We supply builders of automated welding cells, who bolt the arm into a cell of their own design and add torch, feeder and controller. They ask for a six-axis arc-welding arm with the torch cable inside, because cables hung outside snag on fixtures.

1. Volume: 4,000 a year. A middle-priced product: cost matters, but a stopped cell costs our customers more.
2. Reach 1,440 mm from the vertical axis to the wrist centre. Payload 6 kg, with load moments of 10.5 N m about forearm roll and wrist bend, and 3.2 N m about the tool axis.
3. Travel, at least: base 150° each way; shoulder 135° forward and 80° back from upright; elbow 130° up and 75° down from level; forearm roll 135° each way; wrist 80° up and 120° down; tool 180° each way.
4. Speed, at least: base, shoulder and elbow 180°/s, roll and bend 380°/s, tool 550°/s.
5. Repeatability ±0.1 mm at the torch.
6. A torch cable 45 mm across must pass through forearm and tool flange.
7. Tool face: eight M4 on a 56 mm circle, 62 mm spigot, 5 mm high. Floor: four M16 on a 260 mm square.
8. Supply from a separate cabinet: three-phase 200 V, 1.5 kW, plugged in at the rear of the base. The wire feeder's supply (42 V, 6 A) and shielding gas in a 6 mm tube must be available at the elbow.
9. Mass at most 150 kg, liftable by hoist.
10. It works among spatter and grinding dust. Grease stays in, dirt stays out.
11. The arm holds its position when power fails.
12. A full-speed runaway of base, shoulder or elbow into its end stop must not damage a casting.
13. A fitter must be able to restore every axis's zero on site.

# The design

I start with the load. A moment of 10.5 N m from 6 kg puts the payload's centre 10.5 / (6 × 9.81) = 0.178 m from the bend axis. That lever, on a fully stretched arm, sizes the large drives. The 45 mm torch cable settles most of the rest, since nothing may stand on the roll or tool axis.

**Links and where the motors go**

The shoulder sits 155 mm forward of the vertical axis and 450 mm above the floor. The lower arm is 614 mm long, and the forearm runs 200 mm above the elbow axis and 640 mm forward to the wrist. Stretched, that gives 155 + 614 + √(200² + 640²) = 1,439.5 mm.

The elbow motor could sit at the shoulder and work through a parallel link. That would take about 8 kg of motor and reducer off the arm. But the elbow must swing 130 + 75 = 205°, and a parallelogram has only 180° between its dead centres. So the motor rides on the elbow, on its own axis.

Using estimated link masses, the stretched arm loads the shoulder with (17 × 0.3 + 15 × 0.69 + 10 × 1.08 + 4 × 1.3 + 6 × 1.46) × 9.81, about 395 N m. A 900 W motor of 5.7 N m through a 121:1 cycloidal reducer is rated at 550 N m after losses, so I need no balancer. The elbow sees about 135 N m against its reducer's 245 N m, with a 500 W motor and 108:1. The base carries no gravity torque. Its 500 W motor and 102:1 give 730 N m at peak, which brings the stretched arm's 54 kg m² or so to full speed in about 0.3 s. Each reducer's own main bearings carry the joint.

I set the top speeds at 230, 200 and 230°/s. The motors then turn at 3,910, 4,030 and 4,140 rpm, under their limit of 4,500. They can't give rated torque continuously at that speed, so it is for moves between seams.

**Keeping the bore open**

For the roll axis, one hollow reducer round the shaft's 70 mm bore would be sized by the hole and not by the torque. I use a small 50:1 strain-wave gearhead beside the bore and a spur pair of 59 and 81 teeth, 68.6:1 in all. The pair's 0.16 mm of backlash at a radius of 60.75 mm would become 0.47 mm at the payload's 178 mm, which fails the repeatability target. So the pinion is split, and four springs of 102 N wind its halves apart. At the pitch circle that is 4 × 102 × 30 / 44.25 = 277 N, against 15.3 / 0.06075 = 252 N from rated torque. The mesh stays closed up to rated torque if the springs' tolerance is held under 9%.

Two thin 90 × 115 mm angular-contact bearings carry the roll shaft. Retainer and gear each stand 0.6 mm clear of the housing and shaft, so they clamp the bearing rings and nothing else.

The wrist motors lie in the forearm above the cable. Putting the tool motor on the wrist would hang a 108 mm long body next to the torch, where access is scarcest. Toothed belts run down the two cheeks instead. The right one drives an 80:1 strain-wave unit for bend. The left one drives a spur pair and a 36:1 hypoid ring round the bore. Since the hypoid comes last, spur backlash reaches the tool divided by 36. The price is that bending the wrist also turns the tool drive, which the controller must correct.

Bend needs 10.5 N m plus about 2 N m for the wrist itself, against 15 N m. Tool rotation needs 3.2 against 8.5 N m. Roll, bend and tool reach 430, 430 and 630°/s at 4,920, 5,730 and, with bend running too, 5,300 rpm. The limit is 6,000.

**Castings and covers**

At 4,000 a year, steel dies pay for the aluminium castings. Lower arm, elbow, forearm and wrist are A356 gravity die castings with sand cores, 2° of draft on most walls, and stock left on the faces to be machined. The base is sand-cast iron, where mass does no harm. The turning head is ductile iron: I estimate that the stress at its skirt reverses by ±110 MPa at each start and stop, too much for grey iron. That is still to be tested.

Side covers and cable-box cover are die-cast A380, and the harness cover is moulded ABS. Flat covers are laser-cut. The gears that we make ourselves are hobbed and hardened. Under the output screws of shoulder and elbow lie 4 mm steel rings, because the heads alone would crush the aluminium.

**The lines up the arm**

With a motor on each large axis, no cable can go through the middle. In the base the harness doubles back round the reducer with a bend radius of 73 mm, 5.2 times its 14 mm trunks. Robot cable wants 7.5 times, so the trunks must shrink to 9.7 mm, or be rated for this bend, before their life is tested. The harness rises into a deck behind the shoulder, then follows the lower arm's flank in a 40 mm conduit.

The elbow is the hard place. I estimate that the conduit bends there to a radius of about 33 mm at full upward travel. A 14 mm trunk wants 7.5 diameters, 105 mm. So the trunks' sleeves end in the deck, and leads of 3 mm and wires of 2 mm run on singly: 33 / 3 is 11 diameters. The 6 mm gas tube gets 5.5 and must be chosen for that. The conduit itself bends to less than its own diameter. It has to be a thin hose on a wire helix, and I treat it as a wearing part.

**Building and servicing it**

The head, with its reducer, is lowered onto the base and screwed from below. Shoulder reducer, lower arm and motor follow. The elbow is built on a bench with its roll drive, then fitted. Forearm and wrist come next, with the wrist centred by its bearing housings before the screws that hold it in the fork are tightened. The main harness goes in before the covers of lower arm, elbow and deck. The connector plate draws off 150 mm on its service loops, so the encoder battery behind it can be reached.

**Checking against the brief**

- Volume: the processes suit it. Price: not costed. Downtime: repair times are to be worked out.
- Reach: 1,439.5 mm, met as the nominal 1,440. Payload and moments: met on rated torque at shoulder, elbow, bend and tool. Roll is to be tested: load and wrist take over 12 of its 15.3 N m, and the forearm's off-centre mass adds to that. Its 10 kg may lie 2.8 / 98 = 0.029 m off the axis; the model must show less.
- Travel: met at the joints. Base ±170°, shoulder 155° and 90°, elbow 150° and 85°, roll ±150°, wrist 90° and 135°, tool ±210°. On a flat floor the last of the shoulder's 135° is missed: at 127° forward the elbow axis is only 450 - 614 × cos 53° = 80 mm up, and its housing is about to touch. The full 135° needs a pedestal at least 65 mm high, still to be agreed with buyers.
- Speed: met on motor speed, with the values above.
- Repeatability: to be tested.
- Torch cable: met, 50 mm clear.
- Tool and floor faces: met, with eight M4 on 56 mm, a 62 × 5 mm spigot, and four M16 on 260 mm.
- Supply: 200 V and rear plugs met. Motor ratings add up to 2.2 kW, so staying within 1.5 kW over a welding cycle is to be tested. Feeder supply and gas reach the elbow: met, but each power pole of the socket is rated at exactly 6 A, so two of the four must share each side.
- Mass: met, about 130 kg by estimate, with M12 lifting threads under two lugs on the head. Brackets that reach above the centre of mass have still to be drawn.
- Dirt and grease: lip seals and O-rings close the joints, but the rim between base and head is open and needs a dust seal for the harness; to be tested. The conduit's life is also to be tested, in bending and under spatter, as is that of the trunks in the base.
- Power failure: not shown yet. Every motor has a spring-applied brake, which must be rated for 395 / 121 = 3.3 N m at the shoulder and 1.3 at the elbow. Those of bend and tool hold through belts, so a broken belt lets that axis go. A falling torch can injure a hand, so before release a life test must set when both belts are replaced, and the manual must keep hands out from under the torch unless it is propped.
- Runaway: to be tested at the base, missed at shoulder and elbow. The base carries ½ × 54 × 4.0², about 430 J, into a mild steel bar that bends and is then replaced. The rotor adds to that, as do 100 J of motor push over 8°; the bar must be recalculated for all three. The other two have cast dogs that take an overrun at teaching speed; at full speed they would dent. That made a simpler arm, but it can't be released until both axes have replaceable steel stops that bend before a casting is harmed. Their size has to be worked out from the energy of arm and motor, and they may take some of the travel that we have beyond the brief. The model doesn't have these stops yet: it still shows only the cast dogs on both axes.
- Zeros: met once the gauge is designed, with reamed 4 mm holes for it on both sides of every joint.

design.py (build123d, millimetres) builds the pieces and their assembly, and ends with product, the parts list, where each made piece names the folder of its shop programs. Its other words: bodies: what moves as one, the first standing still; joins: how the copies of a body hold; joints: a tree, each at 0 in the pose drawn; couples: gears, screws, belts and cables; cables: drawn only; order: each copy with the way it comes from, and how far; show: about six seconds of the product at work; stands: false if it is held, hung or bolted down; mounted: what a wall, door or bench holds; part_of: the larger machine; carries: the load of its use; yearly: how many are made in a year; spec: the ratings, loads, sizes and flows of such a product; drives: what moves each axis; tools: tool points with their payload. Part 1 of 5:

FILE: design.py
"""Six-axis hollow-wrist arc-welding robot: 1440 mm reach, 6 kg payload, 130 kg.

The axes are S (turn), L (shoulder), U (elbow), R (roll), B (bend) and T (twist).
Each casting is drawn in the frame of its link: x forward, y to the robot's left, z up, arm in the reference pose.
"""

import functools
import math
from bisect import bisect
from itertools import accumulate
from typing import NamedTuple

from build123d import *


# ---------------------------------------------------------------- axes
SHOULDER_X, SHOULDER_Z = 155, 450
LOWER_ARM, ELBOW_RISE, UPPER_ARM, WRIST_REACH = 614, 200, 640, 100
PASSAGE = 50  # clear bore through R and T
POSE = {"S": 24, "L": -28, "U": 1, "R": 0, "B": -55, "T": 0}
RANGE = {"S": (-170, 170), "L": (-90, 155), "U": (-85, 150), "R": (-150, 150), "B": (-135, 90), "T": (-210, 210)}

# ---------------------------------------------------------------- shop standards
DRAFT, DIE_DRAFT = 1.5, 2  # degrees, in sand and in steel dies
STOCK = 3  # on cast faces that are machined
LEAD_IN = 0.5
EDGE_BREAK = 0.3  # on the rims of milled faces that a hand meets; it is cut, but not drawn
SEAL_LEAD, SEAL_SLOPE = 2, 30  # the lead-in of a bore that an O-ring enters: depth and degrees
SEAL_FLARE = 2 * SEAL_LEAD * math.tan(math.radians(SEAL_SLOPE))
PLAY, WIDE_PLAY = 0.04, 0.14  # a spigot under its H7 bore, and a cover's under its milled one
TIGHT, DRIVEN = 0.08, 0.2  # a pulley's seat over its rim, and a cup plug or a plastic sleeve over its bore
SLOT_PLAY, SLOT_TRAVEL = 0.02, 1  # a dowel that only clocks a piece stands in a slot, which is so much wider and longer than it
JOURNAL = 0.011  # the interference of a bearing's seat
ROLL_GAP = 0.6  # under the retainer and the roll gear, so that they bear on the pair of bearings alone, which may be 0.4 narrow
CLAMP_GAP, SHIM_GAP = 0.25, 0.6  # likewise at the flange's bearing, which may be 0.12 narrow: under the clamp ring, and under the hypoid ring, whose shim may be thinned by 0.4
PITCH = {3: 0.5, 4: 0.7, 5: 0.8, 6: 1, 8: 1.25, 10: 1.5, 12: 1.75, 16: 2}
TAP_DRILL = {3: 2.5, 4: 3.3, 5: 4.2, 6: 5, 8: 6.8, 10: 8.5, 12: 10.2, 16: 14}
CLEARANCE = {3: 3.4, 4: 4.5, 5: 5.5, 6: 6.6, 8: 9, 10: 11, 16: 18}
CAP_HEAD = {3: (5.5, 2.5), 4: (7, 3), 5: (8.5, 4), 6: (10, 5), 8: (13, 6), 10: (16, 8), 16: (24, 14)}  # ISO 4762: head, key
DRILL_POINT = 140
KEY_W, KEY_LENGTH, KEY_SUNK, KEYWAY_RISE = 3, 6, 1.8, 1.4  # DIN 6885 A, in the width that servo shafts of 8 mm have
ZERO_HOLE = (4, 4)  # reamed on both sides of every joint, for the pins of the gauge that sets its zero
ZERO_COVER_W, ZERO_COVER_T, ZERO_SPAN = 11, 1, {"Long zero cover": 28, "Short zero cover": 14}  # they keep the gauge faces of L and U clean


class Servo(NamedTuple):
    size: float
    pilot: float
    circle: float
    screw: int
    flange: float
    length: float
    shaft: float
    reach: float
    cap: float


class Cycloid(NamedTuple):
    rim: float
    flange: float
    circle: float
    screw: int
    screws: int
    spigot: float
    output: float
    height: float
    output_circle: float
    output_screw: int
    output_screws: int

    @property
    def groove(self):
        return self.spigot - 3.2


class Gear(NamedTuple):
    module: float
    teeth: int
    width: float
    shift: float = 0
    backlash: float = 0.08


# ---------------------------------------------------------------- bought drives
L_SERVO = Servo(size=130, pilot=110, circle=145, screw=8, flange=12, length=205, shaft=22, reach=35, cap=88)
SU_SERVO = Servo(size=100, pilot=95, circle=115, screw=6, flange=10, length=153, shaft=16, reach=30, cap=82)
R_SERVO = Servo(size=60, pilot=50, circle=70, screw=4, flange=6, length=84, shaft=8, reach=18, cap=46)
WRIST_SERVO = Servo(size=40, pilot=30, circle=46, screw=4, flange=7, length=108, shaft=8, reach=16.5, cap=37)
R_PLUGS, R_PLUG_SIZE = [(x, -R_SERVO.size / 2 - 4.5) for x in (-11, 0)], (10, 10, 14)  # angled plugs under the R motor
BIG_RV = Cycloid(rim=183, flange=18, circle=167, screw=8, screws=16, spigot=148, output=130, height=42, output_circle=102, output_screw=10, output_screws=12)
SMALL_RV = Cycloid(rim=133, flange=16, circle=120, screw=6, screws=12, spigot=106, output=92, height=40, output_circle=70, output_screw=8, output_screws=9)
RV_SPIGOT, RV_NECK, RV_DOWEL = 22, 12, (8, 16)
RV_PINION = Gear(1.5, 12, 12, shift=0.3)
S_WALL, HUB_WALL = 42, 45  # from a reducer's seat to its motor's face
OUTPUT_WALL = 16  # under the heads of a reducer's output screws
LOAD_RING_T = 4  # steel that spreads their preload over the aluminium of the lower arm

# ---------------------------------------------------------------- base
FOOT, FOOT_T, ANCHOR_SQUARE, ANCHOR_SEAT, ANCHOR_WASHER = 300, 20, 260, 18, (17, 30, 3)
DATUM_PAD, DATUM_PAD_H, DATUM_PROUD = 80, 14, 3  # in the middle of the foot's edges
ANCHOR_SHANK = ANCHOR_SEAT + ANCHOR_WASHER[2]  # what stands above the floor; the thread in the cell's floor plate is left out with that plate
DRUM_R, DRUM_TOP, DRUM_LEAN, IRON_WALL = 141, 149, 2.6, 7
BOX_REAR, BOX_FRONT, BOX_HALF, BOX_NECK, BOX_TOP = -247, -188, 136, 96, 128
PEDESTAL_R, S_SEAT, RING_FLOOR = 76, 155, 14
LOOP_R, LOOP_TOP, LOOP_LANDING = 109, 176, 110  # the harness's loop round the S reducer, and the angle where it has come down on the floor
HARNESS = ((14, -7.2, 0), (14, 7.2, 0), (7, -3.6, 10), (6, 3.4, 10))  # power trunk, encoder trunk, feeder cable, gas tube: diameter and place in the bundle
SHEATH, STRAP_W, STRAP_T, STRAP_SPAN, STRAP_NIP = 32, 16, 2, 50, 1  # the loop's protective spring, and the saddles on its ends
STRAP_Z, SHEATH_END = 56, 16  # the base's saddle faces the connector window
GUIDE_R, GUIDE_WALL, GUIDE_DRAFT, GUIDE_FOOT, GUIDE_WINDOW = 130.5, 2.5, 1, 17, 88  # the plastic lining of the drum
SHELF_R, SHELF_TOP, SHELF_RAMP, SHELF_SEAT, SHELF_SCREWS = 96, 159, (-55, -85), 147, (119, 25)  # its shelf under the loop's upper run
PLATE_W, PLATE_H, PLATE_T, PLATE_Z = 244, 112, 5, 64  # connector plate
PLATE_DRAW = 150  # every line to it has a service loop, so that it can be drawn off this far
SOCKET_X, SOCKET_CUT, SOCKET_HOLES = (-78, -22), ((36, 65), (36, 52)), ((32, 83), (32, 70))  # Han 10B and 6B bulkhead housings
SERVICE_AT, SERVICE_THREAD, SERVICE_STUD = ((98, 24), (98, 0), (98, -24)), (12, 1), 12  # the wire feeder's socket, the gas union and the grease nipple of S
S_INLET_Z, S_INLET_ANGLE, S_INLET_SLOPE, UNION_LENGTH = 102, 165, 7, 14  # the grease inlet of S points out through the connector window
BOARD_SIZE, BOARD_T, BOARD_AT, BOARD_HOLES, BOARD_PLUG, STANDOFF = (60, 36), 1.6, (52, -20), (52, 28), (14, 10), 10
BATTERY_AT, BATTERY_HOLES = (52, 22), 66
EARTH_AT, BASE_EARTH_AT, LUG_T, LUG_END = (9, -28), (-198, -99, 34), 1, (18, 0, 3)
# The head's lug strikes the tongue of a mild steel bar, which bends at 11 to 23 kN. It takes the 430 J of a runaway within 8 degrees, and is then replaced.
BUMPER_X, BUMPER_Z, BUMPER_T, BUMPER_FOOT, BUMPER_PITCH = -231, 130, 20, (28, 148), 40
TONGUE_TIP, TONGUE_W = -154, (24, 20)  # at its root and at its tip

# ---------------------------------------------------------------- turning head
DISH_R, DISH_BOTTOM, DISH_TOP, TRAY = 151, 145, 232, 220
L_SEAT, SHOULDER_R = -66, 95
ZERO_LUG = (124, 560)
BROW_R, BROW_ANGLES = (91, 100), (66, 85, 104)  # the cast eave over the L motor
DECK_TOP, DECK_BOTTOM, DECK_HALF, DECK_LIP, SHEET = 261, 176, 182, 16, 2
DECK_FLOOR, DECK_STRAP_AT = 187, (-172, -62)
WELL, S_GREASE_R = 112, 66  # square well of the S motor, and the grease outlet beside it
CONDUIT, CONDUIT_Y, CONDUIT_SLOPE = 40, -155, 33
CONDUIT_BUSH = (46, 30)
THIN_LEAD = 3  # in the conduit: six twisted cores for a small motor and its brake, or an encoder's three screened pairs
WIRE, WIRES, WIRE_CIRCLE = 2, 5, 3.6  # likewise for the U motor and the feeder: four single cores of 1 mm2, and a brake pair or signal quad
BUNDLE = {  # the elbow's leads: diameter in the cable box, where all but the wrist's wear a sleeve, and place in the conduit
    "U power": (7, -4.5, -3.5), "U encoder": (6, -5, 3), "R power": (4, 0, -7), "R encoder": (4, -3.5, -9), "feeder": (HARNESS[2][0], 2, 0), "gas": (HARNESS[3][0], 0, 6.5),
    "B power": (THIN_LEAD, 3.5, -8), "T power": (THIN_LEAD, 4, -5), "B encoder": (THIN_LEAD, 6.5, -7), "T encoder": (THIN_LEAD, 7, -4)}
GLAND_AT = (-125, 80)
GUARD_AT, GUARD_W, GUARD_T, GUARD_RUN, GUARD_SLOPE, GUARD_HOLES = (-150, 132), 44, 4, (56, 80, 18), 45, ((-39, -12), (-28, 12))

# ---------------------------------------------------------------- lower arm
ARM_OUT, ARM_IN, ARM_PARTING = -138, -72, -97
ARM_DISH, ARM_CHANNEL, ALLOY_WALL = -124, -106, 7
CORE_HOLES, CORE_HOLE, CORE_SEAT = ((-76, 245), (-72, 425)), 52, 13
HUB_BOSS, HUB_BOSS_H = 76, 10
DOG_H, DOG_CORNERS = 25, ((125, -4, 3), (139, 3, 3), (152, -9, 8), (154, -23, 60), (152, -42, 3), (125, -35, 3), (125, -20, 60))  # the stop dog: radius, degrees forward of the arm's line, rounding
# The stop of U: a lug on the elbow lands on either end of a curved dog on the arm. The two faces that meet at U_STOP are milled, the others are as cast.
U_STOP, U_STOP_RADII, U_STOP_STOCK = 150.5, (70, 87), 2  # degrees, radii about the U axis, degrees of stock
U_DOG_ANGLES, U_LUG_START, U_LUG_H = (209, 288), 16.5, 18  # the dog is as high as that of L, so the arm lies on both while it is milled
RELIEF_LENGTH, RELIEF_W, RELIEF_DEPTH = 70, 64, 3  # milled in the arm's rear edge, which the R motor's encoder nears at that stop
HUB_LAND, HUB_LAND_ANGLES, ARM_LUGS = 3, (-41, 24), ((82, 115), (74, -20))  # the raised land on the shoulder hub, and the lugs round the elbow hub
HARNESS_COVER_H, NIP = 16, 1.5  # its end walls reach into the conduit's corrugations

# ---------------------------------------------------------------- elbow
U_SEAT, NECK_ANGLE = -40, 46
BARREL_REAR, BARREL_FRONT, BARREL_R, ROLL_R, BARREL_MOUTH = 102, 232, 72, 75, 126
CAP_T = 10
CABLE_BOX_Y, CABLE_BOX_FACE, CABLE_BOX_FLOOR, COVER_WALL = -92, -159, -70, 3
SPOUT_AT, SPOUT_ANGLE, SPOUT_Y = (88, 140), 232, -122
SPOUT_BANDS, SPOUT_BAND_W, SPOUT_BAND_H, EAVE = (0, 15), 10, 1.5, (88, 110, 259.5, 265.5)
SADDLE_FOOT, LEAD_HOLE_D = 5, 28  # the hole passes the U motor's plugs
SADDLE_DEPTH, SADDLE_LENGTH, SADDLE_WALL = 9, 14, 2  # the conduit's saddle in the spout, and the wall that the conduit ends at
TIE_BAR, TIE_BAR_TOP, TIE_BAR_REACH, HARNESS_TIE, TIE_DEPTH = (3, 14), 22, 6, (3.6, 1.2), 18.5  # the saddle's bar, to which the leads are tied
LEAD, LEAD_CLIP_AT, LEAD_CLIP_REACH, LEAD_CLIP_T = 4, (133, 153), 18, 3  # the wrist motors' leads
WRIST_CONNECTOR, CONNECTOR_FOOT = (22, 30, 20), (6, 20)  # on the gearhead's bracket
FEEDER_AT, FEEDER_SPAN = (129, 291), 32  # the wire feeder's bracket takes two M8
PORT_AT, PORT_Y, PORT_D, PORT_OPENING, PORT_CIRCLE, PORT_START = (118, 70), 53, 72, 46, 60, 45
ROLL_GEAR, ROLL_PINION, ROLL_GEAR_X, PINION_ANGLE = Gear(1.5, 81, 14, shift=-0.5), Gear(1.5, 59, 7, shift=0.5), 166, 14
SCISSOR_SPRING = {"wire": 1.4, "outer": 8, "active_coils": 6, "free_length": 20.5, "fitted_length": 16}
# They drop slack into their pockets, and a circlip shuts them in. The halves are then wound until their teeth line up, and pinned; the pin is drawn through the hood's port once they are in mesh.
SCISSOR_HUB, SCISSOR_R, SCISSOR_SPRINGS, SCISSOR_WIND = 24, 30, 4, 6
SCISSOR_CLIP, CLIP_LAND = (22.9, 1.3, 1.2), 1.7  # DIN 471 for a shaft of 24: groove, its width, the ring's thickness
LINING_PIN, LINING_CIRCLE, LINING_START, LINING_PORT_X = 4, 64, 45, 191
GEAR_SEAL, GEAR_SEAL_X, PINION_WASHER = (100, 125, 12), 150, (23, 5)
ROLL_BEARING, ROLL_BEARING_X, ROLL_SEAL = (90, 115, 13), 198, (100, 114, 7)
RETAINER_RING, RETAINER_GROOVE = (110, 1.5), (112.6, 2, 4.1)  # its O-ring, and the groove's root and flanks
ROLL_SHAFT_X, ROLL_BORE, ROLL_CIRCLE, ROLL_SCREW_X = (192, 250), 70, 80, 182
LEAD_GROOVE, SLEEVE_X, SLEEVE_BORE, LEAD_TIE_X = (20, 5), 120, 65, 166
LEAD_COIL = (59, 39)  # outer and inner radius at R 0
BRACKET_X, BRACKET_FRONT, BRACKET_SEAT, BRACKET_FOOT, BRACKET_SPAN = 146, 202, -76, 10, (44, 80)
HOOD_R, HOOD_W, HOOD_WALL, BRACKET_DOWEL = 48, 23, 4, (4, 10)
MOTOR_NOTCH, NOTCH_DROP, COLLAR_T, COLLAR_SQUEEZE, COLLAR_SLIT = (66, 72), 3, 6, 0.5, 0.2  # round the R motor and its leads
GEARHEAD_LENGTH, GEARHEAD_PILOT, GEARHEAD_CIRCLE, GEARHEAD_SHAFT, GEARHEAD_KEY = 38, 40, 58, 14, (5, 2.3)
LINER_D, LINER_DRAFT, LINER_FLANGE, LINER_CIRCLE, LINER_WALL = 56, 1.1, 86, 75, 3

# ---------------------------------------------------------------- upper arm
ROOT_X, ROOT_FRONT = 247, 272
CHEEK_IN, CHEEK_SEAT, CHEEK_FLOOR, CHEEK_OUT, SIDE_COVER_H = 63, 62, 69, 80, 16
BRIDGE_UNDER, BRIDGE_FRONT, FORK_WALL = 28, 475, 5
BELT_PITCH, BELT_W, BELT_LENGTH, MOTOR_RISE = 3, 6, {"B": 546, "T": 642}, {"B": 59, "T": 60}
PULLEY_GROOVES = {"Pulley": 32, "Small pulley": 24, "Large pulley": 40}  # for S3M belts
PULLEYS = {"B": ("Pulley", "Pulley"), "T": ("Small pulley", "Large pulley")}  # on the motor and on the input shaft
PULLEY_W, GROOVE_R, GROOVE_DEPTH = 7, 1, 1.15
PULLEY_HUB, PULLEY_LENGTH, RIM_T, END_WASHER = 4, 14, 1.5, (3.2, 12, 1)
MOUNT_T, MOUNT_SIZE, MOUNT_SCREWS, MOUNT_SLOT = 3, (74, 42), (61, 22), 3
HOUSING_D, HOUSING_SPIGOT, HOUSING_FLANGE, HOUSING_NOSE = 65, 45, 5, 14
HOUSINGS = {"B": "Input housing", "T": "Trunnion housing"}
INPUT_BEARING, INPUT_NOSE, INPUT_HUB = (15, 28, 7), 10, 8
HAND_HOLE, HAND_HOLE_AT, MOTOR_PLUG, MOTOR_PLUG_Z, MOTOR_PLUG_LUG = (36, 42), (311, 61), (22, 10, 26), 48, (15, 2)
LEAD_WAY = 28  # through the root, wide enough for the leads' sockets
TIP_PAD, TIP_PAD_HOLES = (UPPER_ARM + 49, -14, 30), (4, 11, 18, 25)  # the flat on the left cheek's tip

# ---------------------------------------------------------------- wrist
WRIST_R, WRIST_REAR, WRIST_FRONT = 60, 24, 78
RIM_R, RIM_X, RIM_EARS = 64, 68, (50, 130, 230, 310)  # the rim of the drum, and its ears
DRUM_PAD, DRUM_PAD_H = (47, 62, 21, 45), 2  # round the two threads in the drum's left side
EAR_GAP, EAR_OUT, EAR_R, GEAR_CASE_Y, GEAR_CASE_FLOOR = 30, 61, 46, 54, 46
B_UNIT_D, B_UNIT_LENGTH, B_CASE_CIRCLE, B_OUTPUT, B_OUTPUT_CIRCLE = 64, 24, 57, 44, 27
B_SEAL, T_SEAL, TUBE_SEAL, ACCESS_CAP = (64, 74, 6), (100, 110, 5), (55, 63, 5), (37, 7)
T_BEARING, T_BEARING_X, CLAMP_T, CLAMP_CIRCLE = (80, 96, 8), 58, 3, 103
T_GEAR, T_PINION, HYPOID_OFFSET, HYPOID_CIRCLE, HYPOID_RATIO = Gear(1, 56, 4), Gear(1, 46, 6), 34, 71, 36
HYPOID_PITCH, HYPOID_TIP, HYPOID_HEAD, SHIM_T = 14, 16.5, (19, 32), 0.5  # the pinion's pitch and tip diameters, and its toothed length from the T axis
# The trunnion bearing is pressed against a lip in the steel gear cover, behind a seal. Its inner ring floats on the steel housing, as far as the shoulder.
TRUNNION_BEARING, TRUNNION_SEAL, TRUNNION_Y, TRUNNION_LIP, TRUNNION_FLOAT, TRUNNION_BOSS = (35, 44, 5), (38, 48, 4), 53, 1, 0.3, (51, 56)
PINION_BEARING, PINION_SEAT = (10, 22, 6), 40
PINION_NUT, PINION_CAP_THREAD, PINION_CAP_NOSE = (18, 4, 0.75), (24, 1), 3  # KM 0: diameter, width, pitch
SEALING_RING = (4.2, 7.9, 1)  # DIN 7603 A 4 x 8, under the screws that reach into the grease room
TOOL_SPIGOT, TOOL_SPIGOT_H, TOOL_CIRCLE = 62, 5, 56


# ================================================================ planes, outlines and features
def top(z, x=0, y=0):
    return Plane((x, y, z), (1, 0, 0), (0, 0, 1))


def under(z, x=0, y=0):
    return Plane((x, y, z), (1, 0, 0), (0, 0, -1))


def right(y, x=0, z=0):
    return Plane((x, y, z), (1, 0, 0), (0, -1, 0))


def left(y, x=0, z=0):
    return Plane((x, y, z), (1, 0, 0), (0, 1, 0))


def front(x, y=0, z=0):
    return Plane((x, y, z), (0, 1, 0), (1, 0, 0))


def rear(x, y=0, z=0):
    return Plane((x, y, z), (0, 1, 0), (-1, 0, 0))


def outward(side, y, x=0, z=0):
    """A plane that looks out of the left (side 1) or the right (side -1) flank."""
    return left(y, x, z) if side > 0 else right(-y, x, z)


def flipped(plane):
    return Plane(plane.origin, plane.x_dir, -plane.z_dir)


def spun(plane, angle):
    return Plane(plane.origin, plane.x_dir.rotate(Axis((0, 0, 0), plane.z_dir), angle), plane.z_dir)


def polar(radius, angle, x=0, y=0):
    return x + radius * math.cos(math.radians(angle)), y + radius * math.sin(math.radians(angle))


def radial(plane, radius, angle):
    """A plane that looks away from the plane's normal, at a radius and an angle."""
    at = plane.from_local_coords(polar(radius, angle))
    return Plane(at, plane.z_dir, at - plane.origin)


def spots(plane, points):
    return [Plane(plane.from_local_coords(point), plane.x_dir, plane.z_dir) for point in points]


def bolt_circle(plane, circle, count, start=0):
    return spots(plane, [polar(circle / 2, start + 360 * k / count) for k in range(count)])


def grid(width, height, x=0, y=0):
    return [(x + i * width / 2, y + j * height / 2) for i, j in ((-1, -1), (1, -1), (1, 1), (-1, 1))]


def raised(planes, height):
    return [plane.offset(height) for plane in planes]


def corners(points):
    """The arcs (x, y, radius) that round the corners (x, y, radius) of an anticlockwise polygon; a hollow one has a negative radius."""
    arcs = []
    for before, (x, y, radius), after in zip(points[-1:] + points[:-1], points, points[1:] + points[:1]):
        a, b = (Vector(x, y) - Vector(*before[:2])).normalized(), (Vector(*after[:2]) - Vector(x, y)).normalized()
        radius = math.copysign(radius, a.cross(b).Z)
        reach = radius / (1 + a.dot(b))
        arcs.append((x - (a.Y + b.Y) * reach, y + (a.X + b.X) * reach, radius))
    return arcs


def oblong(x0, x1, y0, y1, radius):
    return corners([(x0, y0, radius), (x1, y0, radius), (x1, y1, radius), (x0, y1, radius)])


def centred(width, height, radius, x=0, y=0):
    return oblong(x - width / 2, x + width / 2, y - height / 2, y + height / 2, radius)


def inset(arcs, by):
    return [(x, y, radius - by) for x, y, radius in arcs]


def tangents(arcs):
    """The straight from each arc to the next, as (start, end, heading)."""
    lines = []
    for (x0, y0, r0), (x1, y1, r1) in zip(arcs, arcs[1:] + arcs[:1]):
        heading = math.degrees(math.atan2(y1 - y0, x1 - x0) - math.asin((r1 - r0) / math.hypot(x1 - x0, y1 - y0)))
        lines.append((polar(r0, heading - 90, x0, y0), polar(r1, heading - 90, x1, y1), heading))
    return lines


def contour(arcs):
    """The sketch that a band wrapped round the arcs encloses."""
    lines = tangents(arcs)
    with BuildSketch() as sketch:
        with BuildLine():
            for (x, y, radius), before, line in zip(arcs, lines[-1:] + lines[:-1], lines):
                sweep = (line[2] - before[2]) % 360 - (360 if radius < 0 else 0)
                if radius:
                    ThreePointArc(before[1], polar(radius, before[2] - 90 + sweep / 2, x, y), line[0])
                Line(line[0], line[1])
        make_face()
    return sketch.sketch


def lobe(arcs, x, y, radius, flare, reach=16):
    """The outline of a screw's boss or notch, which runs out through the nearest edge of the arcs."""
    out = (contour(arcs).wire().closest_points((x, y, 0))[0] - Vector(x, y)).normalized() * reach
    return [(x, y, radius), (x + out.X, y + out.Y, radius + flare)]


def prism(plane, arcs, height, draft=0, edge=0):
    """An outline extruded from the plane with draft, its far edge rounded."""
    with BuildPart() as part:
        extrude(contour(arcs), height, dir=(0, 0, 1), taper=draft)
        if edge:
            fillet(part.faces().sort_by(Axis.Z)[-1].edges(), edge)
    return plane.location * part.part


def slab(arcs, y0, y1, draft=0, edge=0):
    """A side outline (x, z) extruded across the robot from y0 to y1."""
    if y1 < y0:
        return prism(right(y0), arcs, y0 - y1, draft, edge)
    return prism(left(y0), [(x, -z, radius) for x, z, radius in reversed(arcs)], y1 - y0, draft, edge)


def pillow(plane, arcs, height, edge):
    """A cored room: an outline extruded from the plane and rounded at both ends."""
    with BuildPart() as part:
        extrude(contour(arcs), height, dir=(0, 0, 1))
        ends = part.faces().sort_by(Axis.Z)
        fillet(ends[0].edges() + ends[-1].edges(), edge)
    return plane.location * part.part


def chamfered(profile):
    """The points of a half section (diameter, z), where a third number chamfers that corner."""
    points = []
    for before, point, after in zip(profile[-1:] + profile[:-1], profile, profile[1:] + profile[:1]):
        here = Vector(point[0] / 2, point[1])
        ends = [here + (Vector(p[0] / 2, p[1]) - here).normalized() * point[2] for p in (before, after)] if len(point) > 2 else [here]
        points += [(2 * end.X, end.Y) for end in ends]
    return points


def ring(bore, outside, z0, z1):
    return [(outside, z0), (outside, z1), (bore, z1), (bore, z0)]


def section_of(profile, plane=Plane.XY):
    """The sketch of a half section (diameter, z) beside the plane's normal."""
    with BuildSketch(Plane(plane.origin, plane.x_dir, -plane.y_dir)) as sketch:
        with BuildLine():
            Polyline([(d / 2, z) for d, z in chamfered(profile)], close=True)
        make_face()
    return sketch.sketch


def turn(profile, plane=Plane.XY, mode=Mode.ADD):
    """Revolves a half section (diameter, z) about the plane's normal, in the part that is being built."""
    revolve(section_of(profile, plane), Axis(plane.origin, plane.z_dir), mode=mode)


def cast_round(profile, plane=Plane.XY):
    """A round body of a casting, from an anticlockwise half section (radius, z, corner radius)."""
    with BuildPart() as part:
        revolve(Plane.XZ * contour(corners(profile)), Axis.Z)
    return plane.location * part.part


def curved_rib(plane, inner, outer, start, end, height, corner=4):
    """A die-cast rib round the plane's normal, between two radii and two angles."""
    half = (end - start) / 2
    apex = polar(outer / math.cos(math.radians(half)), start + half)
    with BuildPart() as rib:
        add(prism(Plane.XY, corners([(0, 0, corner), (*polar(outer, start), corner), (*apex, outer - 2 * corner), (*polar(outer, end), corner)]), height, DIE_DRAFT, 1))
        turn([(0, 0), (2 * inner, 0), (2 * (inner + (height + 1) * math.tan(math.radians(DIE_DRAFT))), height + 1), (0, height + 1)], mode=Mode.SUBTRACT)
    return plane.location * rib.part


class Holes(NamedTuple):
    """Like holes, one under each plane. kind: drill, tap or ream. sink: diameter and height of a counterbore above the plane. fine: the pitch of a fine thread.
    spare: how far the drill goes on past a reamer."""
    at: list
    kind: str
    d: float
    depth: float
    through: bool = False
    sink: tuple = ()
    fine: float = 0
    spare: float = 1

    @property
    def pitch(self):
        return self.fine or PITCH[self.d]

    @property
    def drill(self):
        return TAP_DRILL[self.d] if self.kind == "tap" and not self.fine else self.d - self.fine - 0.2 * (self.kind == "ream")

    @property
    def full_depth(self):
        return self.depth + self.through * (2 * self.pitch if self.kind == "tap" else 0.5)

    @property
    def drill_depth(self):
        return self.full_depth + (2 * self.pitch if self.kind == "tap" else self.spare * (self.kind == "ream"))

    def cutters(self):
        point = self.drill / 2 / math.tan(math.radians(DRILL_POINT / 2))
        mouth = [(0, self.sink[1]), self.sink, (self.sink[0], 0), (self.d, 0)] if self.sink else [(0, 1), (self.d, 1)]
        step = [(self.d, -self.full_depth), (self.drill, -self.full_depth)] if self.kind != "drill" else []
        with BuildPart() as cutter:
            turn([*mouth, *step, (self.drill, -self.drill_depth), (0, -self.drill_depth - point)])
        return [plane.location * cutter.part for plane in self.at]


class Bore(NamedTuple):
    """A stepped bore under a plane: steps (diameter, depth), with a third word for a seat that is finished: True if it has a lead-in. It is cleared from `over` above the plane, round an island of that diameter.
    sealed: an O-ring enters the seat, which has the long lead-in."""
    at: Plane
    steps: list
    over: float = 0
    island: float = 0
    sealed: bool = False

    def cutters(self):
        profile, level = [(self.island, self.over)], self.over
        flare, lead = (SEAL_FLARE, SEAL_LEAD) if self.sealed else (2 * LEAD_IN, LEAD_IN)
        for d, depth, *seat in self.steps:
            profile += [(d + flare, level), (d, level - lead)] if any(seat) else [(d, level)]
            profile.append((d, level := -depth))
        with BuildPart() as cutter:
            turn([*profile, (self.island, level)], self.at)
        return [cutter.part]


class Pocket(NamedTuple):
    """An outline that is milled from `over` above the plane down to it."""
    at: Plane
    arcs: list
    over: float

    def cutters(self):
        return [prism(self.at, self.arcs, self.over)]


class Facing(Pocket):
    """A joint face that is milled flat, with the cutter free on all sides."""


def tapped(at, size, depth, through=False, fine=0):
    return Holes(at, "tap", size, depth, through, fine=fine)


def service_taps(at, depth):
    return tapped(at, SERVICE_THREAD[0], depth, True, SERVICE_THREAD[1])


def zero_holes(*at):
    return Holes(list(at), "ream", *ZERO_HOLE, spare=0.2)


def zero_taps(at, name):
    return tapped([hole for plane in at for hole in spots(plane, grid(ZERO_SPAN[name], 0)[:2])], 3, 5)


def dowel_slot(at, d, depth):
    """A slot along the plane's x, which points at the spigot or dowel that centres the piece"""
    return Pocket(at.offset(-depth), [(way * SLOT_TRAVEL / 2, 0, (d + SLOT_PLAY) / 2) for way in (-1, 1)], depth)


def stop_face(at, height):
    """A milled face of the U stop. It lies along the plane's x, which points away from the axis, and looks along its y."""
    return Pocket(at, oblong(U_STOP_RADII[0] - 6, U_STOP_RADII[1] + 7, 0, 16, 7), height)


def screw_holes(at, size, depth, sink=0):
    return Holes(at, "drill", CLEARANCE[size], depth, True, (math.ceil(CAP_HEAD[size][0] + 0.5), sink) if sink else ())


def cut(*features):
    """Takes machined features from the part that is being built."""
    add([cutter for feature in features for cutter in feature.cutters()], mode=Mode.SUBTRACT)


def tip_d(gear):
    return gear.module * (gear.teeth + 2 + 2 * gear.shift)


def centres(a, b):
    return a.module * (a.teeth + b.teeth) / 2


def cut_teeth(gear, z):
    """Cuts involute tooth gaps of 20 degrees from z up, with a tooth on +x."""
    pitch_r, pressure = gear.module * gear.teeth / 2, math.radians(20)
    base_r, root_r, outer_r = pitch_r * math.cos(pressure), pitch_r + gear.module * (gear.shift - 1.25), tip_d(gear) / 2 + 0.15 * gear.module
    thickness = gear.module * (math.pi / 2 + 2 * gear.shift * math.tan(pressure)) - gear.backlash
    flank = []
    for k in range(5):
        radius = root_r + (outer_r - root_r) * k / 4
        roll = math.acos(min(base_r / radius, 1))
        half_tooth = thickness / (2 * pitch_r) + math.tan(pressure) - pressure - math.tan(roll) + roll
        flank.append(polar(radius, 180 / gear.teeth - math.degrees(half_tooth)))
    with BuildSketch() as gap:
        with BuildLine():
            Spline(flank)
            Spline([(x, -y) for x, y in flank])
            Line(flank[0], (flank[0][0], -flank[0][1]))
            Polyline(flank[-1], (outer_r + gear.module, 0), (flank[-1][0], -flank[-1][1]))
        make_face()
    gaps = [Pos(0, 0, z) * Rot(0, 0, 360 * (k + 0.5) / gear.teeth) * gap.face() for k in range(gear.teeth)]
    extrude(gaps, gear.width, dir=(0, 0, 1), mode=Mode.SUBTRACT)


def cut_keyway(bore, z0, z1, width=KEY_W, rise=KEYWAY_RISE):
    with Locations((0, 0, z0)):
        Box(bore / 2 + rise, width, z1 - z0, align=(Align.MIN, Align.CENTER, Align.MIN), mode=Mode.SUBTRACT)


def cut_groove(root, z0, z1):
    turn(ring(root, root + 6, z0, z1), mode=Mode.SUBTRACT)


def oval(x, y0, y1, z0, z1, power):
    """A full oval across X at x, widest on z = 0, from where both halves lean in by the draft."""
    y, half, edges = (y0 + y1) / 2, (y1 - y0) / 2, []
    for high in (z1, z0):
        lean = min(1.5 * math.tan(math.radians(DIE_DRAFT)) * abs(high), 0.6 * half)
        turns = [k * math.pi / 400 for k in range(401)]
        rise = [abs(math.sin(t)) ** (2 / power) if 0 < k < 400 else 0 for k, t in enumerate(turns)]
        fine = [Vector(x, y + (half - lean * r) * math.copysign(abs(math.cos(t)) ** (2 / power), math.cos(t)), high * r) for t, r in zip(turns, rise)]
        run = [0, *accumulate((b - a).length for a, b in zip(fine, fine[1:]))]
        stations = [(bisect(run, s := run[-1] * k / 12) - 1, s) for k in range(1, 12)]
        points = [fine[0], *(fine[i] + (fine[i + 1] - fine[i]) * ((s - run[i]) / (run[i + 1] - run[i])) for i, s in stations), fine[-1]]
        ways = [Vector(0, -lean, way * high).normalized() * (run[-1] / 12) for way in (1, -1)]
        edges.append(Edge.make_spline(points, ways, parameters=list(range(13)), scale=False))
    return Wire(edges)


def lofted(plane, rows):
    """A smooth body along the plane's x through rows (x, y0, y1, z0, z1, fullness)."""
    return Solid.make_loft([plane * oval(*row) for row in rows])


# ================================================================ base
S_AT = under(S_SEAT)  # each reducer's seat looks toward its output
S_OUTPUT = S_SEAT - BIG_RV.height
PLATE_AT = rear(BOX_REAR, 0, PLATE_Z)
PLATE_SCREWS = [*grid(PLATE_W - 14, PLATE_H - 14), *grid(76, PLATE_H - 14)]


def output_dowel(rv, face):
    return spots(face, [(-rv.output_circle / 2 + 16, 0)])


def output_slot(rv, face):
    return dowel_slot(*output_dowel(rv, face), RV_DOWEL[0], RV_DOWEL[1] / 2 + 1)


BASE_SOLE = Facing(under(0), oblong(BOX_REAR - 20, FOOT / 2 + 10, -FOOT / 2 - 10, FOOT / 2 + 10, 0), STOCK + 1)
BASE_CEILING = Bore(under(S_OUTPUT - OUTPUT_WALL), [(BIG_RV.output_circle + 20, 0)], STOCK + 2)
BASE_SEAT = Bore(top(S_OUTPUT + 5), [(2 * PEDESTAL_R + 8, 0), (BIG_RV.output, 5, True), (50, 14)], STOCK + 1)  # with a grease room under the reducer
BASE_OUTPUT_HOLES = screw_holes(bolt_circle(top(S_OUTPUT), BIG_RV.output_circle, BIG_RV.output_screws), BIG_RV.output_screw, OUTPUT_WALL)
BASE_DOWEL = output_slot(BIG_RV, top(S_OUTPUT))
ANCHORS = spots(top(ANCHOR_SEAT), grid(ANCHOR_SQUARE, ANCHOR_SQUARE))  # floor face: four M16 on a 260 square
ANCHOR_SEATS = [Bore(at, [(31, 0)], 3) for at in ANCHORS]
ANCHOR_HOLES = screw_holes(spots(under(0), grid(ANCHOR_SQUARE, ANCHOR_SQUARE)), 16, FOOT_T)
FLOOR_DOWELS = Holes(spots(under(0), [(x, way * y) for x, y in ((132, 100), (-100, 132)) for way in (-1, 1)]), "ream", 12, FOOT_T, True)
PLATE_FACE = Facing(PLATE_AT, centred(2 * BOX_HALF + 20, BOX_TOP + 30, 0), STOCK + 4)
PLATE_TAPS = tapped(spots(PLATE_AT, PLATE_SCREWS), 5, 12, True)
BUMPER_SEAT = Pocket(top(BUMPER_Z, BUMPER_X), centred(BUMPER_FOOT[0] + 16, BUMPER_FOOT[1] + 16, 11), STOCK)
BUMPER_SCREWS = [(0, (k - 1.5) * BUMPER_PITCH) for k in range(4)]
BUMPER_TAPS = tapped(spots(BUMPER_SEAT.at, BUMPER_SCREWS), 10, 20, True)
S_INLET = top(S_INLET_Z, *polar(PEDESTAL_R - 0.4, S_INLET_ANGLE)).rotated((0, 90 + S_INLET_SLOPE, 0)).rotated((0, 0, S_INLET_ANGLE))
S_INLET_TAP = tapped([S_INLET], 6, 9)
S_INLET_WAY = Holes(S_INLET_TAP.at, "drill", 5, 52, True)
BASE_ZERO = zero_holes(radial(top(124), DRUM_R - 2, 90))
BASE_STRAP = spun(rear(SHEATH / 2 - LOOP_R, 0, STRAP_Z), 90)
STRAP_HOLES = grid(STRAP_SPAN, 0)[:2]
BASE_EARTH = rear(*BASE_EARTH_AT)
WINDOW_TAPS = tapped([*spots(BASE_STRAP, STRAP_HOLES), BASE_EARTH], 5, 10)  # drill and driver reach them through the connector window
SHELF_SEATS = [Bore(top(SHELF_SEAT, *polar(SHELF_SCREWS[0], 180 + way * SHELF_SCREWS[1])), [(22, 0)], DRUM_TOP - SHELF_SEAT) for way in (-1, 1)]
SHELF_TAPS = tapped([bore.at for bore in SHELF_SEATS], 5, 14, True)


@functools.cache
def base_form():
    """Foot, drum and connector box, with the hollow under the pedestal of the S reducer."""
    back = BOX_REAR - STOCK - 2.5
    box = [(back, -BOX_HALF, 12), (BOX_FRONT, -BOX_HALF, 12), (BOX_FRONT + 14, -BOX_NECK, 14), (-70, -BOX_NECK, 12)]
    with BuildPart() as form:
        add(prism(top(-STOCK), centred(FOOT + 1, FOOT + 1, 16), FOOT_T + STOCK, DRAFT, 2.5))
        for angle in (0, 90):
            add(prism(spun(top(-STOCK), angle), centred(FOOT + 1 + 2 * DATUM_PROUD, DATUM_PAD, 3), DATUM_PAD_H + STOCK, DRAFT, 1.5))
        add(cast_round([(0, 10, 0), (DRUM_R + 5, 10, 0), (DRUM_R + 5, FOOT_T, 0), (DRUM_R, FOOT_T, 4.5), (DRUM_R - DRUM_LEAN, DRUM_TOP, 2), (0, DRUM_TOP, 0)]))
        add(prism(top(-STOCK), corners(box + [(x, -y, r) for x, y, r in reversed(box)]), BOX_TOP + STOCK, 1.1, 5))
        add(prism(top(BOX_TOP - 3, BUMPER_X), centred(BUMPER_FOOT[0] + 3, BUMPER_FOOT[1] + 3, 6), BUMPER_Z + STOCK - BOX_TOP + 3, 5))
        add(cast_round([(0, -STOCK - 1, 0), (PEDESTAL_R - 6, -STOCK - 1, 0), (PEDESTAL_R - 10, S_OUTPUT - OUTPUT_WALL - STOCK, 4), (0, S_OUTPUT - OUTPUT_WALL - STOCK, 0)]), mode=Mode.SUBTRACT)
    return form.part


@functools.cache
def base_casting():
    """The base with its cored rooms: a ring round the pedestal for the harness loop, and the connector box."""
    inner, crown = DRUM_R - IRON_WALL, S_OUTPUT + 5 + STOCK
    room = [(BOX_REAR + 12, -BOX_HALF + 10, 8), (BOX_FRONT - 8, -BOX_HALF + 10, 8), (BOX_FRONT + 6, -BOX_NECK + 10, 20), (-95, -BOX_NECK + 10, 8)]
    with BuildPart() as box_room:
        add(pillow(top(8), corners(room + [(x, -y, r) for x, y, r in reversed(room)]), BOX_TOP - 8 - IRON_WALL, 5))
        add(cast_round([(0, 0, 0), (DRUM_R + 24, 0, 0), (DRUM_R, RING_FLOOR, 8), (0, RING_FLOOR, 0)]), mode=Mode.SUBTRACT)
        add(prism(flipped(BUMPER_SEAT.at), centred(BUMPER_FOOT[0] + 12, BUMPER_FOOT[1] + 12, 10), BUMPER_TAPS.depth, 15, 3), mode=Mode.SUBTRACT)
        add(cast_round([(0, -16, 0), (10, -16, 0), (8, 0, 1.5), (0, 0, 0)], BASE_EARTH), mode=Mode.SUBTRACT)
    with BuildPart() as casting:
        add(base_form())
        add(cast_round([(PEDESTAL_R + 2, RING_FLOOR, 8), (inner, RING_FLOOR, 8), (inner - DRUM_LEAN, DRUM_TOP + 1, 0), (0, DRUM_TOP + 1, 0), (0, crown, 0), (PEDESTAL_R - 1, crown, 2)]), mode=Mode.SUBTRACT)
        add(box_room.part, mode=Mode.SUBTRACT)
        add(prism(PLATE_AT.offset(-20), centred(PLATE_W - 28, PLATE_H - 28, 8), 30), mode=Mode.SUBTRACT)
        add(prism(BASE_STRAP.offset(-20), centred(STRAP_SPAN + 20, STRAP_W + 6, 7), 20, 5, 1))
        for way in (-1, 1):
            add(prism(spun(under(DRUM_TOP), 180 + way * SHELF_SCREWS[1]), oblong(SHELF_SCREWS[0] - 8, inner + 2, -8, 8, 4), DRUM_TOP - SHELF_SEAT + SHELF_TAPS.depth))
    return casting.part


def make_base():
    with BuildPart() as base:
        add(base_casting())
        cut(BASE_SOLE, BASE_CEILING, ANCHOR_HOLES, FLOOR_DOWELS)
        cut(BASE_SEAT, BASE_OUTPUT_HOLES, BASE_DOWEL, *ANCHOR_SEATS, BUMPER_SEAT, BUMPER_TAPS, *SHELF_SEATS, SHELF_TAPS)
        cut(PLATE_FACE, PLATE_TAPS, WINDOW_TAPS, S_INLET_TAP, S_INLET_WAY, BASE_ZERO)
    return base.part


# ================================================================ turning head
L_AT = right(L_SEAT, SHOULDER_X, SHOULDER_Z)
L_MOTOR_FACE = flipped(L_AT.offset(-HUB_WALL))
S_MOTOR_Z = S_SEAT + S_WALL
DECK = corners([(-170, -DECK_HALF, 20), (-70, -DECK_HALF, 20), (-92, 0, 300), (-70, DECK_HALF, 20), (-170, DECK_HALF, 20), (-254, 0, 240)])
DECK_SCREWS = [(x, side * y) for x, y in ((-164, 171), (-205, 84), (-89, 82), (-83, 170)) for side in (-1, 1)] + [(-221, 0), (-98, 0), (-148, -173), (-84, -142)]
CONDUIT_EAR = corners([(-110, DECK_BOTTOM + 5, 12), (58, DECK_BOTTOM + 5, 45), (58, 252, 14), (22, 307, 14), (-30, 296, 40), (-76, 252, 14), (-110, 252, 12)])
CONDUIT_MOUTH = Plane((40, CONDUIT_Y, 278), (0, 1, 0), (math.cos(math.radians(CONDUIT_SLOPE)), 0, math.sin(math.radians(CONDUIT_SLOPE))))
UPRIGHT = [(DISH_R - 20, 182, 16), (SHOULDER_X, SHOULDER_Z, SHOULDER_R + 2), (-75, 400, -130), (-58, 196, 16)]
BROW = corners([(*polar(r, angle, SHOULDER_X, SHOULDER_Z), corner) for r, way in zip(BROW_R, (-1, 1)) for angle, corner in zip(BROW_ANGLES[::way], (3, 60, 3))])


def case_holes(rv, seat):
    return bolt_circle(seat, rv.circle, rv.screws, 180 / rv.screws)


def motor_holes(servo, face):
    return bolt_circle(face, servo.circle, 4, 45)


HEAD_S_SEAT = Bore(under(S_MOTOR_Z - 3), [(BIG_RV.rim + 24, 0), (BIG_RV.rim, 3, True)], STOCK + 1)
HEAD_S_TAPS = tapped(case_holes(BIG_RV, under(S_MOTOR_Z)), BIG_RV.screw, 14)
HEAD_L_FACE = Bore(L_AT, [(BIG_RV.rim + 16, 0), (BIG_RV.spigot, RV_SPIGOT + 3, True)], STOCK + 1, sealed=True)
HEAD_L_TAPS = tapped(case_holes(BIG_RV, L_AT), BIG_RV.screw, 15)
HEAD_MOTOR_SEAT = Bore(L_MOTOR_FACE, [(176, 0), (L_SERVO.pilot, HUB_WALL - RV_SPIGOT, True)], STOCK + 1)
HEAD_MOTOR_TAPS = tapped(motor_holes(L_SERVO, L_MOTOR_FACE), L_SERVO.screw, 14.5)

DECK_TAPS = tapped(spots(top(DECK_TOP), DECK_SCREWS), 5, 10)
GUARD_TAPS = tapped(spots(top(DECK_TOP, *GUARD_AT), GUARD_HOLES), 5, 10)
DECK_STRAP = top(DECK_FLOOR, *DECK_STRAP_AT)
DECK_STRAP_TAPS = tapped(spots(DECK_STRAP, STRAP_HOLES), 5, DECK_FLOOR - DECK_BOTTOM, True)
CONDUIT_TAP = tapped([right(-DECK_HALF - 1, *tuple(CONDUIT_MOUTH.offset(-14).origin)[::2])], 6, 6, True)  # its screw's tip locks the conduit's bush
S_GREASE_TAPS = tapped([top(TRAY, 0, S_GREASE_R)], 6, 9)  # outlet
S_GREASE_WAYS = Holes(S_GREASE_TAPS.at, "drill", 4.2, TRAY - S_MOTOR_Z, True)
EAR_SEAT = Bore(right(1 - DECK_HALF, -22, 233), [(16, 0)], 3)
EAR_TAP = tapped([EAR_SEAT.at], 6, 8, True)
L_GREASE_Y, L_GREASE_Z = L_SEAT + 32, SHOULDER_Z + SHOULDER_R + 5
L_GREASE_TAPS = tapped([top(L_GREASE_Z + 0.3, SHOULDER_X, L_GREASE_Y)], 6, 9)  # inlet
L_GREASE_WAYS = Holes(L_GREASE_TAPS.at, "drill", 4.2, SHOULDER_R + 7 - L_SERVO.pilot / 2, True)
LIFTING_SEATS = [Bore(under(208, 93, way * 160), [(26, 0)], 10) for way in (-1, 1)]
LIFTING_TAPS = tapped([bore.at for bore in LIFTING_SEATS], 12, 15)  # the lifting brackets bear under the lugs and are screwed here
HEAD_ZERO_AT = top(ZERO_LUG[1], ZERO_LUG[0], L_SEAT + 26)
HEAD_ZERO_FACE = Pocket(right(L_SEAT + 34, *ZERO_LUG), oblong(-40, 40, 0, 26, 10.5), 27)
HEAD_ZERO_TAPS = zero_taps([HEAD_ZERO_AT], "Long zero cover")
HEAD_ZERO = zero_holes(radial(top(164), DISH_R, 90), HEAD_ZERO_AT)


def skirt(wall):
    """The half cone that flares from the dish to under the L motor, and carries on the upright's front edge."""
    (x0, z0), (x1, z1), _ = tangents(UPRIGHT)[0]
    with BuildPart() as cone:
        for x, z, back, half in ((x0, z0, -x0, x0), (x1, z1, -x1, DECK_HALF - 12)):
            with BuildSketch(top(z, (x + back) / 2)):
                Ellipse((x - back) / 2 - wall * 1.1, half - wall * 1.1 - 0.5)
        loft(ruled=True)
        split(bisect_by=Plane.XZ, keep=Keep.BOTTOM)
    return cone.part


@functools.cache
def head_casting():
    """Dish, upright and skirt, the cable deck behind them with its conduit ear, two lifting lugs and the stop lug."""
    flank, inside = L_SEAT + 1, L_SEAT + HUB_WALL - 1
    (x0, z0), (x1, z1), _ = tangents(UPRIGHT)[0]
    with BuildPart() as bay:
        add(skirt(IRON_WALL))
        add(slab(corners([(-140, z0, 0), (x0 - 1.1 * IRON_WALL, z0, 0), (x1 - 1.1 * IRON_WALL, z1, 0), (-140, z1, 0)]), 0, inside))
        rim = corners([(inside, 362, 22), (60, 352, 200), (DECK_HALF + 20, 318, 0), (DECK_HALF + 20, 600, 0), (inside, 600, 0)])
        add(prism(front(-260), rim, 540))
        add(slab(corners([(-260, 150, 0), (-80, 150, 0), (-80, 250, 0), (20, 262, 60), (120, 380, 0), (-260, 380, 0)]), inside, DECK_HALF + 20))
    with BuildPart() as tower:
        add(slab(UPRIGHT, 0, flank, DRAFT, 7))
        add(skirt(0))
        add(slab(corners([(100, 515, 6), (147, 530, 6), (146, 563, 5), (102, 563, 5)]), 0, flank + 8, DRAFT, 2))  # zero-mark lug
        add(slab(centred(22, 20, 5, SHOULDER_X, L_GREASE_Z - 9), 0, L_GREASE_Y - 10, DRAFT, 2))  # pad of the grease nipple
        add(bay.part, mode=Mode.SUBTRACT)
        add(slab(BROW, 0, L_GREASE_Y - 8, DRAFT))
        add(slab(corners([(72, 238, 14), (142, 238, 14), (178, 340, 14), (78, 346, 14)]), flank - 1, flank + 24, 12, 6), mode=Mode.SUBTRACT)
    with BuildPart() as deck:
        side = corners([(-240, DECK_BOTTOM, 38), (-40, DECK_BOTTOM, 8), (-40, DECK_TOP + 15, 8), (-240, DECK_TOP + 15, 8)])
        add([slab(side, 0, way * (DECK_HALF + 1), 1.1) for way in (-1, 1)])
        add(prism(under(DECK_TOP), DECK, DECK_TOP + 1 - DECK_BOTTOM, edge=16), mode=Mode.INTERSECT)
    with BuildPart() as dish:
        add(cast_round([(0, DISH_BOTTOM - 2, 0), (DISH_R, DISH_BOTTOM - 2, 0), (DISH_R, DISH_TOP, 6), (DISH_R - 11, DISH_TOP, 4), (DISH_R - 15, TRAY, 6), (0, TRAY, 0)]))
        rise = 160 * math.tan(math.radians(1.1))
        add(prism(front(-160), corners([(-160, 140, 0), (160, 140, 0), (160, DISH_BOTTOM + rise, 0), (0, DISH_BOTTOM, 0), (-160, DISH_BOTTOM + rise, 0)]), 320), mode=Mode.SUBTRACT)
    with BuildPart() as lug:
        for y, outline in ((-80, oblong(44, 124, 186, DISH_TOP, 9)), (-180, oblong(64, 122, 207, DISH_TOP - 2, 7))):
            with BuildSketch(right(y)):
                add(contour(outline))
        loft(ruled=True)
        fillet(lug.faces().sort_by(Axis.Y)[0].edges(), 5)
        Cylinder(DISH_R - 5, 2 * DECK_TOP, mode=Mode.SUBTRACT)
    with BuildPart() as deck_room:
        add(pillow(right(CONDUIT_Y + 21), inset(CONDUIT_EAR, IRON_WALL), 40, 4))
        Cylinder(DISH_R - 1, 2 * (TRAY - 3), mode=Mode.SUBTRACT)
        add(pillow(top(DECK_FLOOR), inset(DECK, IRON_WALL), DECK_TOP - DECK_FLOOR - 15, 8))
        add(prism(top(DECK_TOP - 30), inset(DECK, DECK_LIP), 50))
        Cylinder(BIG_RV.rim / 2 + 11, 2 * (TRAY - 1), mode=Mode.SUBTRACT)
    with BuildPart() as casting:
        add([dish.part, tower.part, deck.part, lug.part, lug.part.mirror(Plane.XZ)])
        add(slab(CONDUIT_EAR, CONDUIT_Y + 28, -DECK_HALF - 1, DRAFT, 5))
        add([slab(corners([(143, 132, 4), (173, 132, 4), (175, 250, 4), (160, 250, 4), (143, 200, 4)]), 0, way * 13, 3, 3) for way in (-1, 1)])  # stop lug
        add(cast_round([(0, -12, 0), (SHOULDER_R - 1, -12, 0), (SHOULDER_R - 2, STOCK, 0), (0, STOCK, 0)], L_AT))
        add(cast_round([(0, -5, 0), (86, -5, 0), (85, STOCK, 0), (0, STOCK, 0)], L_MOTOR_FACE))
        add(cast_round([(0, 120, 0), (DISH_R - 8.5, 120, 0), (DISH_R - 8.5, TRAY - 8, 8), (BIG_RV.rim / 2 + 10, TRAY - 8, 6),
                        (BIG_RV.rim / 2 + 8, S_MOTOR_Z - 5, 0), (0, S_MOTOR_Z - 5, 0)]), mode=Mode.SUBTRACT)
        add(prism(top(S_MOTOR_Z - 10), centred(WELL, WELL, 18), 260), mode=Mode.SUBTRACT)
        add(deck_room.part, mode=Mode.SUBTRACT)
        turn(ring(0, CONDUIT_BUSH[0] + 0.5, -CONDUIT_BUSH[1], 12), CONDUIT_MOUTH, Mode.SUBTRACT)
        add(hub_core(BIG_RV, L_SERVO, L_AT), mode=Mode.SUBTRACT)
    return casting.part


def hub_core(rv, servo, seat):
    """The cored hole between a reducer's seat and its motor's."""
    wide, narrow = rv.spigot / 2 - STOCK, servo.pilot / 2 - STOCK
    return cast_round([(0, -HUB_WALL - 6, 0), (narrow - 1.5, -HUB_WALL - 6, 0), (narrow, -RV_SPIGOT, 0), (wide - 1.2, -RV_SPIGOT, 3), (wide, 6, 0), (0, 6, 0)], seat)


def make_turning_head():
    with BuildPart() as head:
        add(head_casting())
        cut(HEAD_S_SEAT, HEAD_S_TAPS, *LIFTING_SEATS, LIFTING_TAPS, HEAD_ZERO_FACE, HEAD_ZERO_TAPS, HEAD_ZERO)
        cut(HEAD_L_FACE, HEAD_L_TAPS, EAR_SEAT, EAR_TAP, CONDUIT_TAP, HEAD_MOTOR_SEAT, HEAD_MOTOR_TAPS)
        cut(DECK_TAPS, GUARD_TAPS, DECK_STRAP_TAPS, S_GREASE_TAPS, S_GREASE_WAYS, L_GREASE_TAPS, L_GREASE_WAYS)
    return head.part


# ================================================================ lower arm
ARM = [(0, 0, SHOULDER_R + 1), (130, 235, -150), (234, 385, -250), (0, LOWER_ARM, 67), (168, 370, 300), (-52, 140, 85), (-136, 24, -38)]
CHANNEL = [(-62, 128, 44), (122, 245, -168), (234, 385, -274), (0, LOWER_ARM, 51), (168, 370, 274)]
DOG = corners([(*polar(r, 90 - angle), corner) for r, angle, corner in DOG_CORNERS])  # its ends land flat on the upright's front and rear edge
HARNESS_COVER = corners([(-128, 188, 9), (-30, 198, 9), (-26, 400, 260), (-15, 468, 9), (-104, 496, 9), (-125, 420, 260)])
CONDUIT_NOTCHES = [(-74, 194), (-60, 480)]
HARNESS_COVER_SCREWS = [(-117, 212), (-37, 228), (-31, 432), (-104, 452)]
ARM_L_FACE = left(L_SEAT - BIG_RV.height)
ARM_U_FACE = left(U_SEAT - SMALL_RV.height, 0, LOWER_ARM)
ARM_RELIEF = L_SEAT - BIG_RV.flange - BIG_RV.screw - 3  # clears the heads on the L reducer's rim

ARM_L_SEAT = Bore(ARM_L_FACE.offset(RV_NECK - 3), [(BIG_RV.spigot + 6, 0), (BIG_RV.output, RV_NECK - 3, True)], 6)
ARM_U_SEAT = Bore(ARM_U_FACE.offset(RV_NECK - 3), [(SMALL_RV.spigot + 6, 0), (SMALL_RV.output, RV_NECK - 3, True)], 8)
ARM_L_HOLES = screw_holes(bolt_circle(ARM_L_FACE, BIG_RV.output_circle, BIG_RV.output_screws), BIG_RV.output_screw, OUTPUT_WALL + 2)
ARM_U_HOLES = screw_holes(bolt_circle(ARM_U_FACE, SMALL_RV.output_circle, SMALL_RV.output_screws), SMALL_RV.output_screw, OUTPUT_WALL + 2)
ARM_DOWELS = [output_slot(BIG_RV, ARM_L_FACE), output_slot(SMALL_RV, ARM_U_FACE)]
ARM_L_DISH = Bore(flipped(ARM_L_FACE).offset(OUTPUT_WALL), [(BIG_RV.output_circle + 24, 0)], 5, HUB_BOSS + 2)
ARM_U_DISH = Bore(flipped(ARM_U_FACE).offset(OUTPUT_WALL), [(SMALL_RV.output_circle + 20, 0)], 44)
ARM_OUTLET_TAPS = tapped([ARM_L_DISH.at.offset(HUB_BOSS_H), ARM_U_DISH.at], 6, 9)  # the grease leaves here, having passed through the reducers
ARM_OUTLET_WAYS = Holes(ARM_OUTLET_TAPS.at, "drill", 4.2, OUTPUT_WALL + HUB_BOSS_H, True)
ARM_ZERO_FACES = [Pocket(at, centred(38, 44, 7), 2) for at in (spun(left(ARM_IN + DOG_H - 1.5, -54, 127), -110), spun(left(ARM_IN + 2, -70, 505), -76))]
ARM_ZERO = zero_holes(*[face.at for face in ARM_ZERO_FACES])
ARM_ZERO_TAPS = zero_taps(ARM_ZERO.at, "Short zero cover")
U_DOG_FACE = stop_face(spun(left(ARM_IN + 2, 0, LOWER_ARM), -U_DOG_ANGLES[0]), DOG_H - 1)
_, RELIEF_AT, RELIEF_HEADING = tangents(ARM)[3]  # where the straight of the rear edge runs into the bow
ARM_ENCODER_RELIEF = Pocket(spun(left(ARM_IN - RELIEF_W, *RELIEF_AT), -RELIEF_HEADING), centred(RELIEF_LENGTH, 24, 11, 0, 12 - RELIEF_DEPTH), RELIEF_W)
CORE_SEATS = [Bore(left(ARM_IN, x, z), [(CORE_HOLE, CORE_SEAT, True)]) for x, z in CORE_HOLES]
ACCESSORY_TAPS = tapped([left(ARM_IN, x, z) for x, z in ((-40, 232), (-112, 262), (-42, 285), (-54, 290), (-99, 290), (-112, 285), (-52, 315), (-101, 310), (-42, 335))], 6, 9, True)
HARNESS_COVER_TAPS = tapped([right(ARM_OUT, x, z) for x, z in HARNESS_COVER_SCREWS], 5, 12)
HARNESS_COVER_SEAT = Facing(right(ARM_OUT), oblong(-150, 110, -110, LOWER_ARM + 90, 0), STOCK)


def arm_core():
    """The hollow of the lower arm, with the two prints that leave its round recesses."""
    with BuildPart() as hollow:
        add(pillow(right(ARM_IN - ALLOY_WALL), [(-74, 165, 48), (-100, 100, 10), (0, 0, -SHOULDER_R - 18), (-4, 122, 8), (130, 235, -160), (234, 385, -260), (-10, 545, 14), (-62, 562, 10), (168, 370, 290)], ARM_IN - ARM_CHANNEL - 2 * ALLOY_WALL, 5))
        add([cast_round([(0, 0, 0), (35, 0, 0), (32, CORE_SEAT + 4, 2), (0, CORE_SEAT + 4, 0)], right(ARM_IN, x, z)) for x, z in CORE_HOLES], mode=Mode.SUBTRACT)
        add(cast_round([(0, 0, 0), (62, 0, 0), (36, 13, 6), (0, 13, 0)], right(ARM_IN, -54, 124)), mode=Mode.SUBTRACT)  # thicker wall under the stop dog
        add([cast_round([(0, -20, 0), (CORE_HOLE / 2 - STOCK, -20, 0), (CORE_HOLE / 2 - STOCK - 2, 30, 0), (0, 30, 0)], left(ARM_IN, x, z)) for x, z in CORE_HOLES])
    return hollow.part
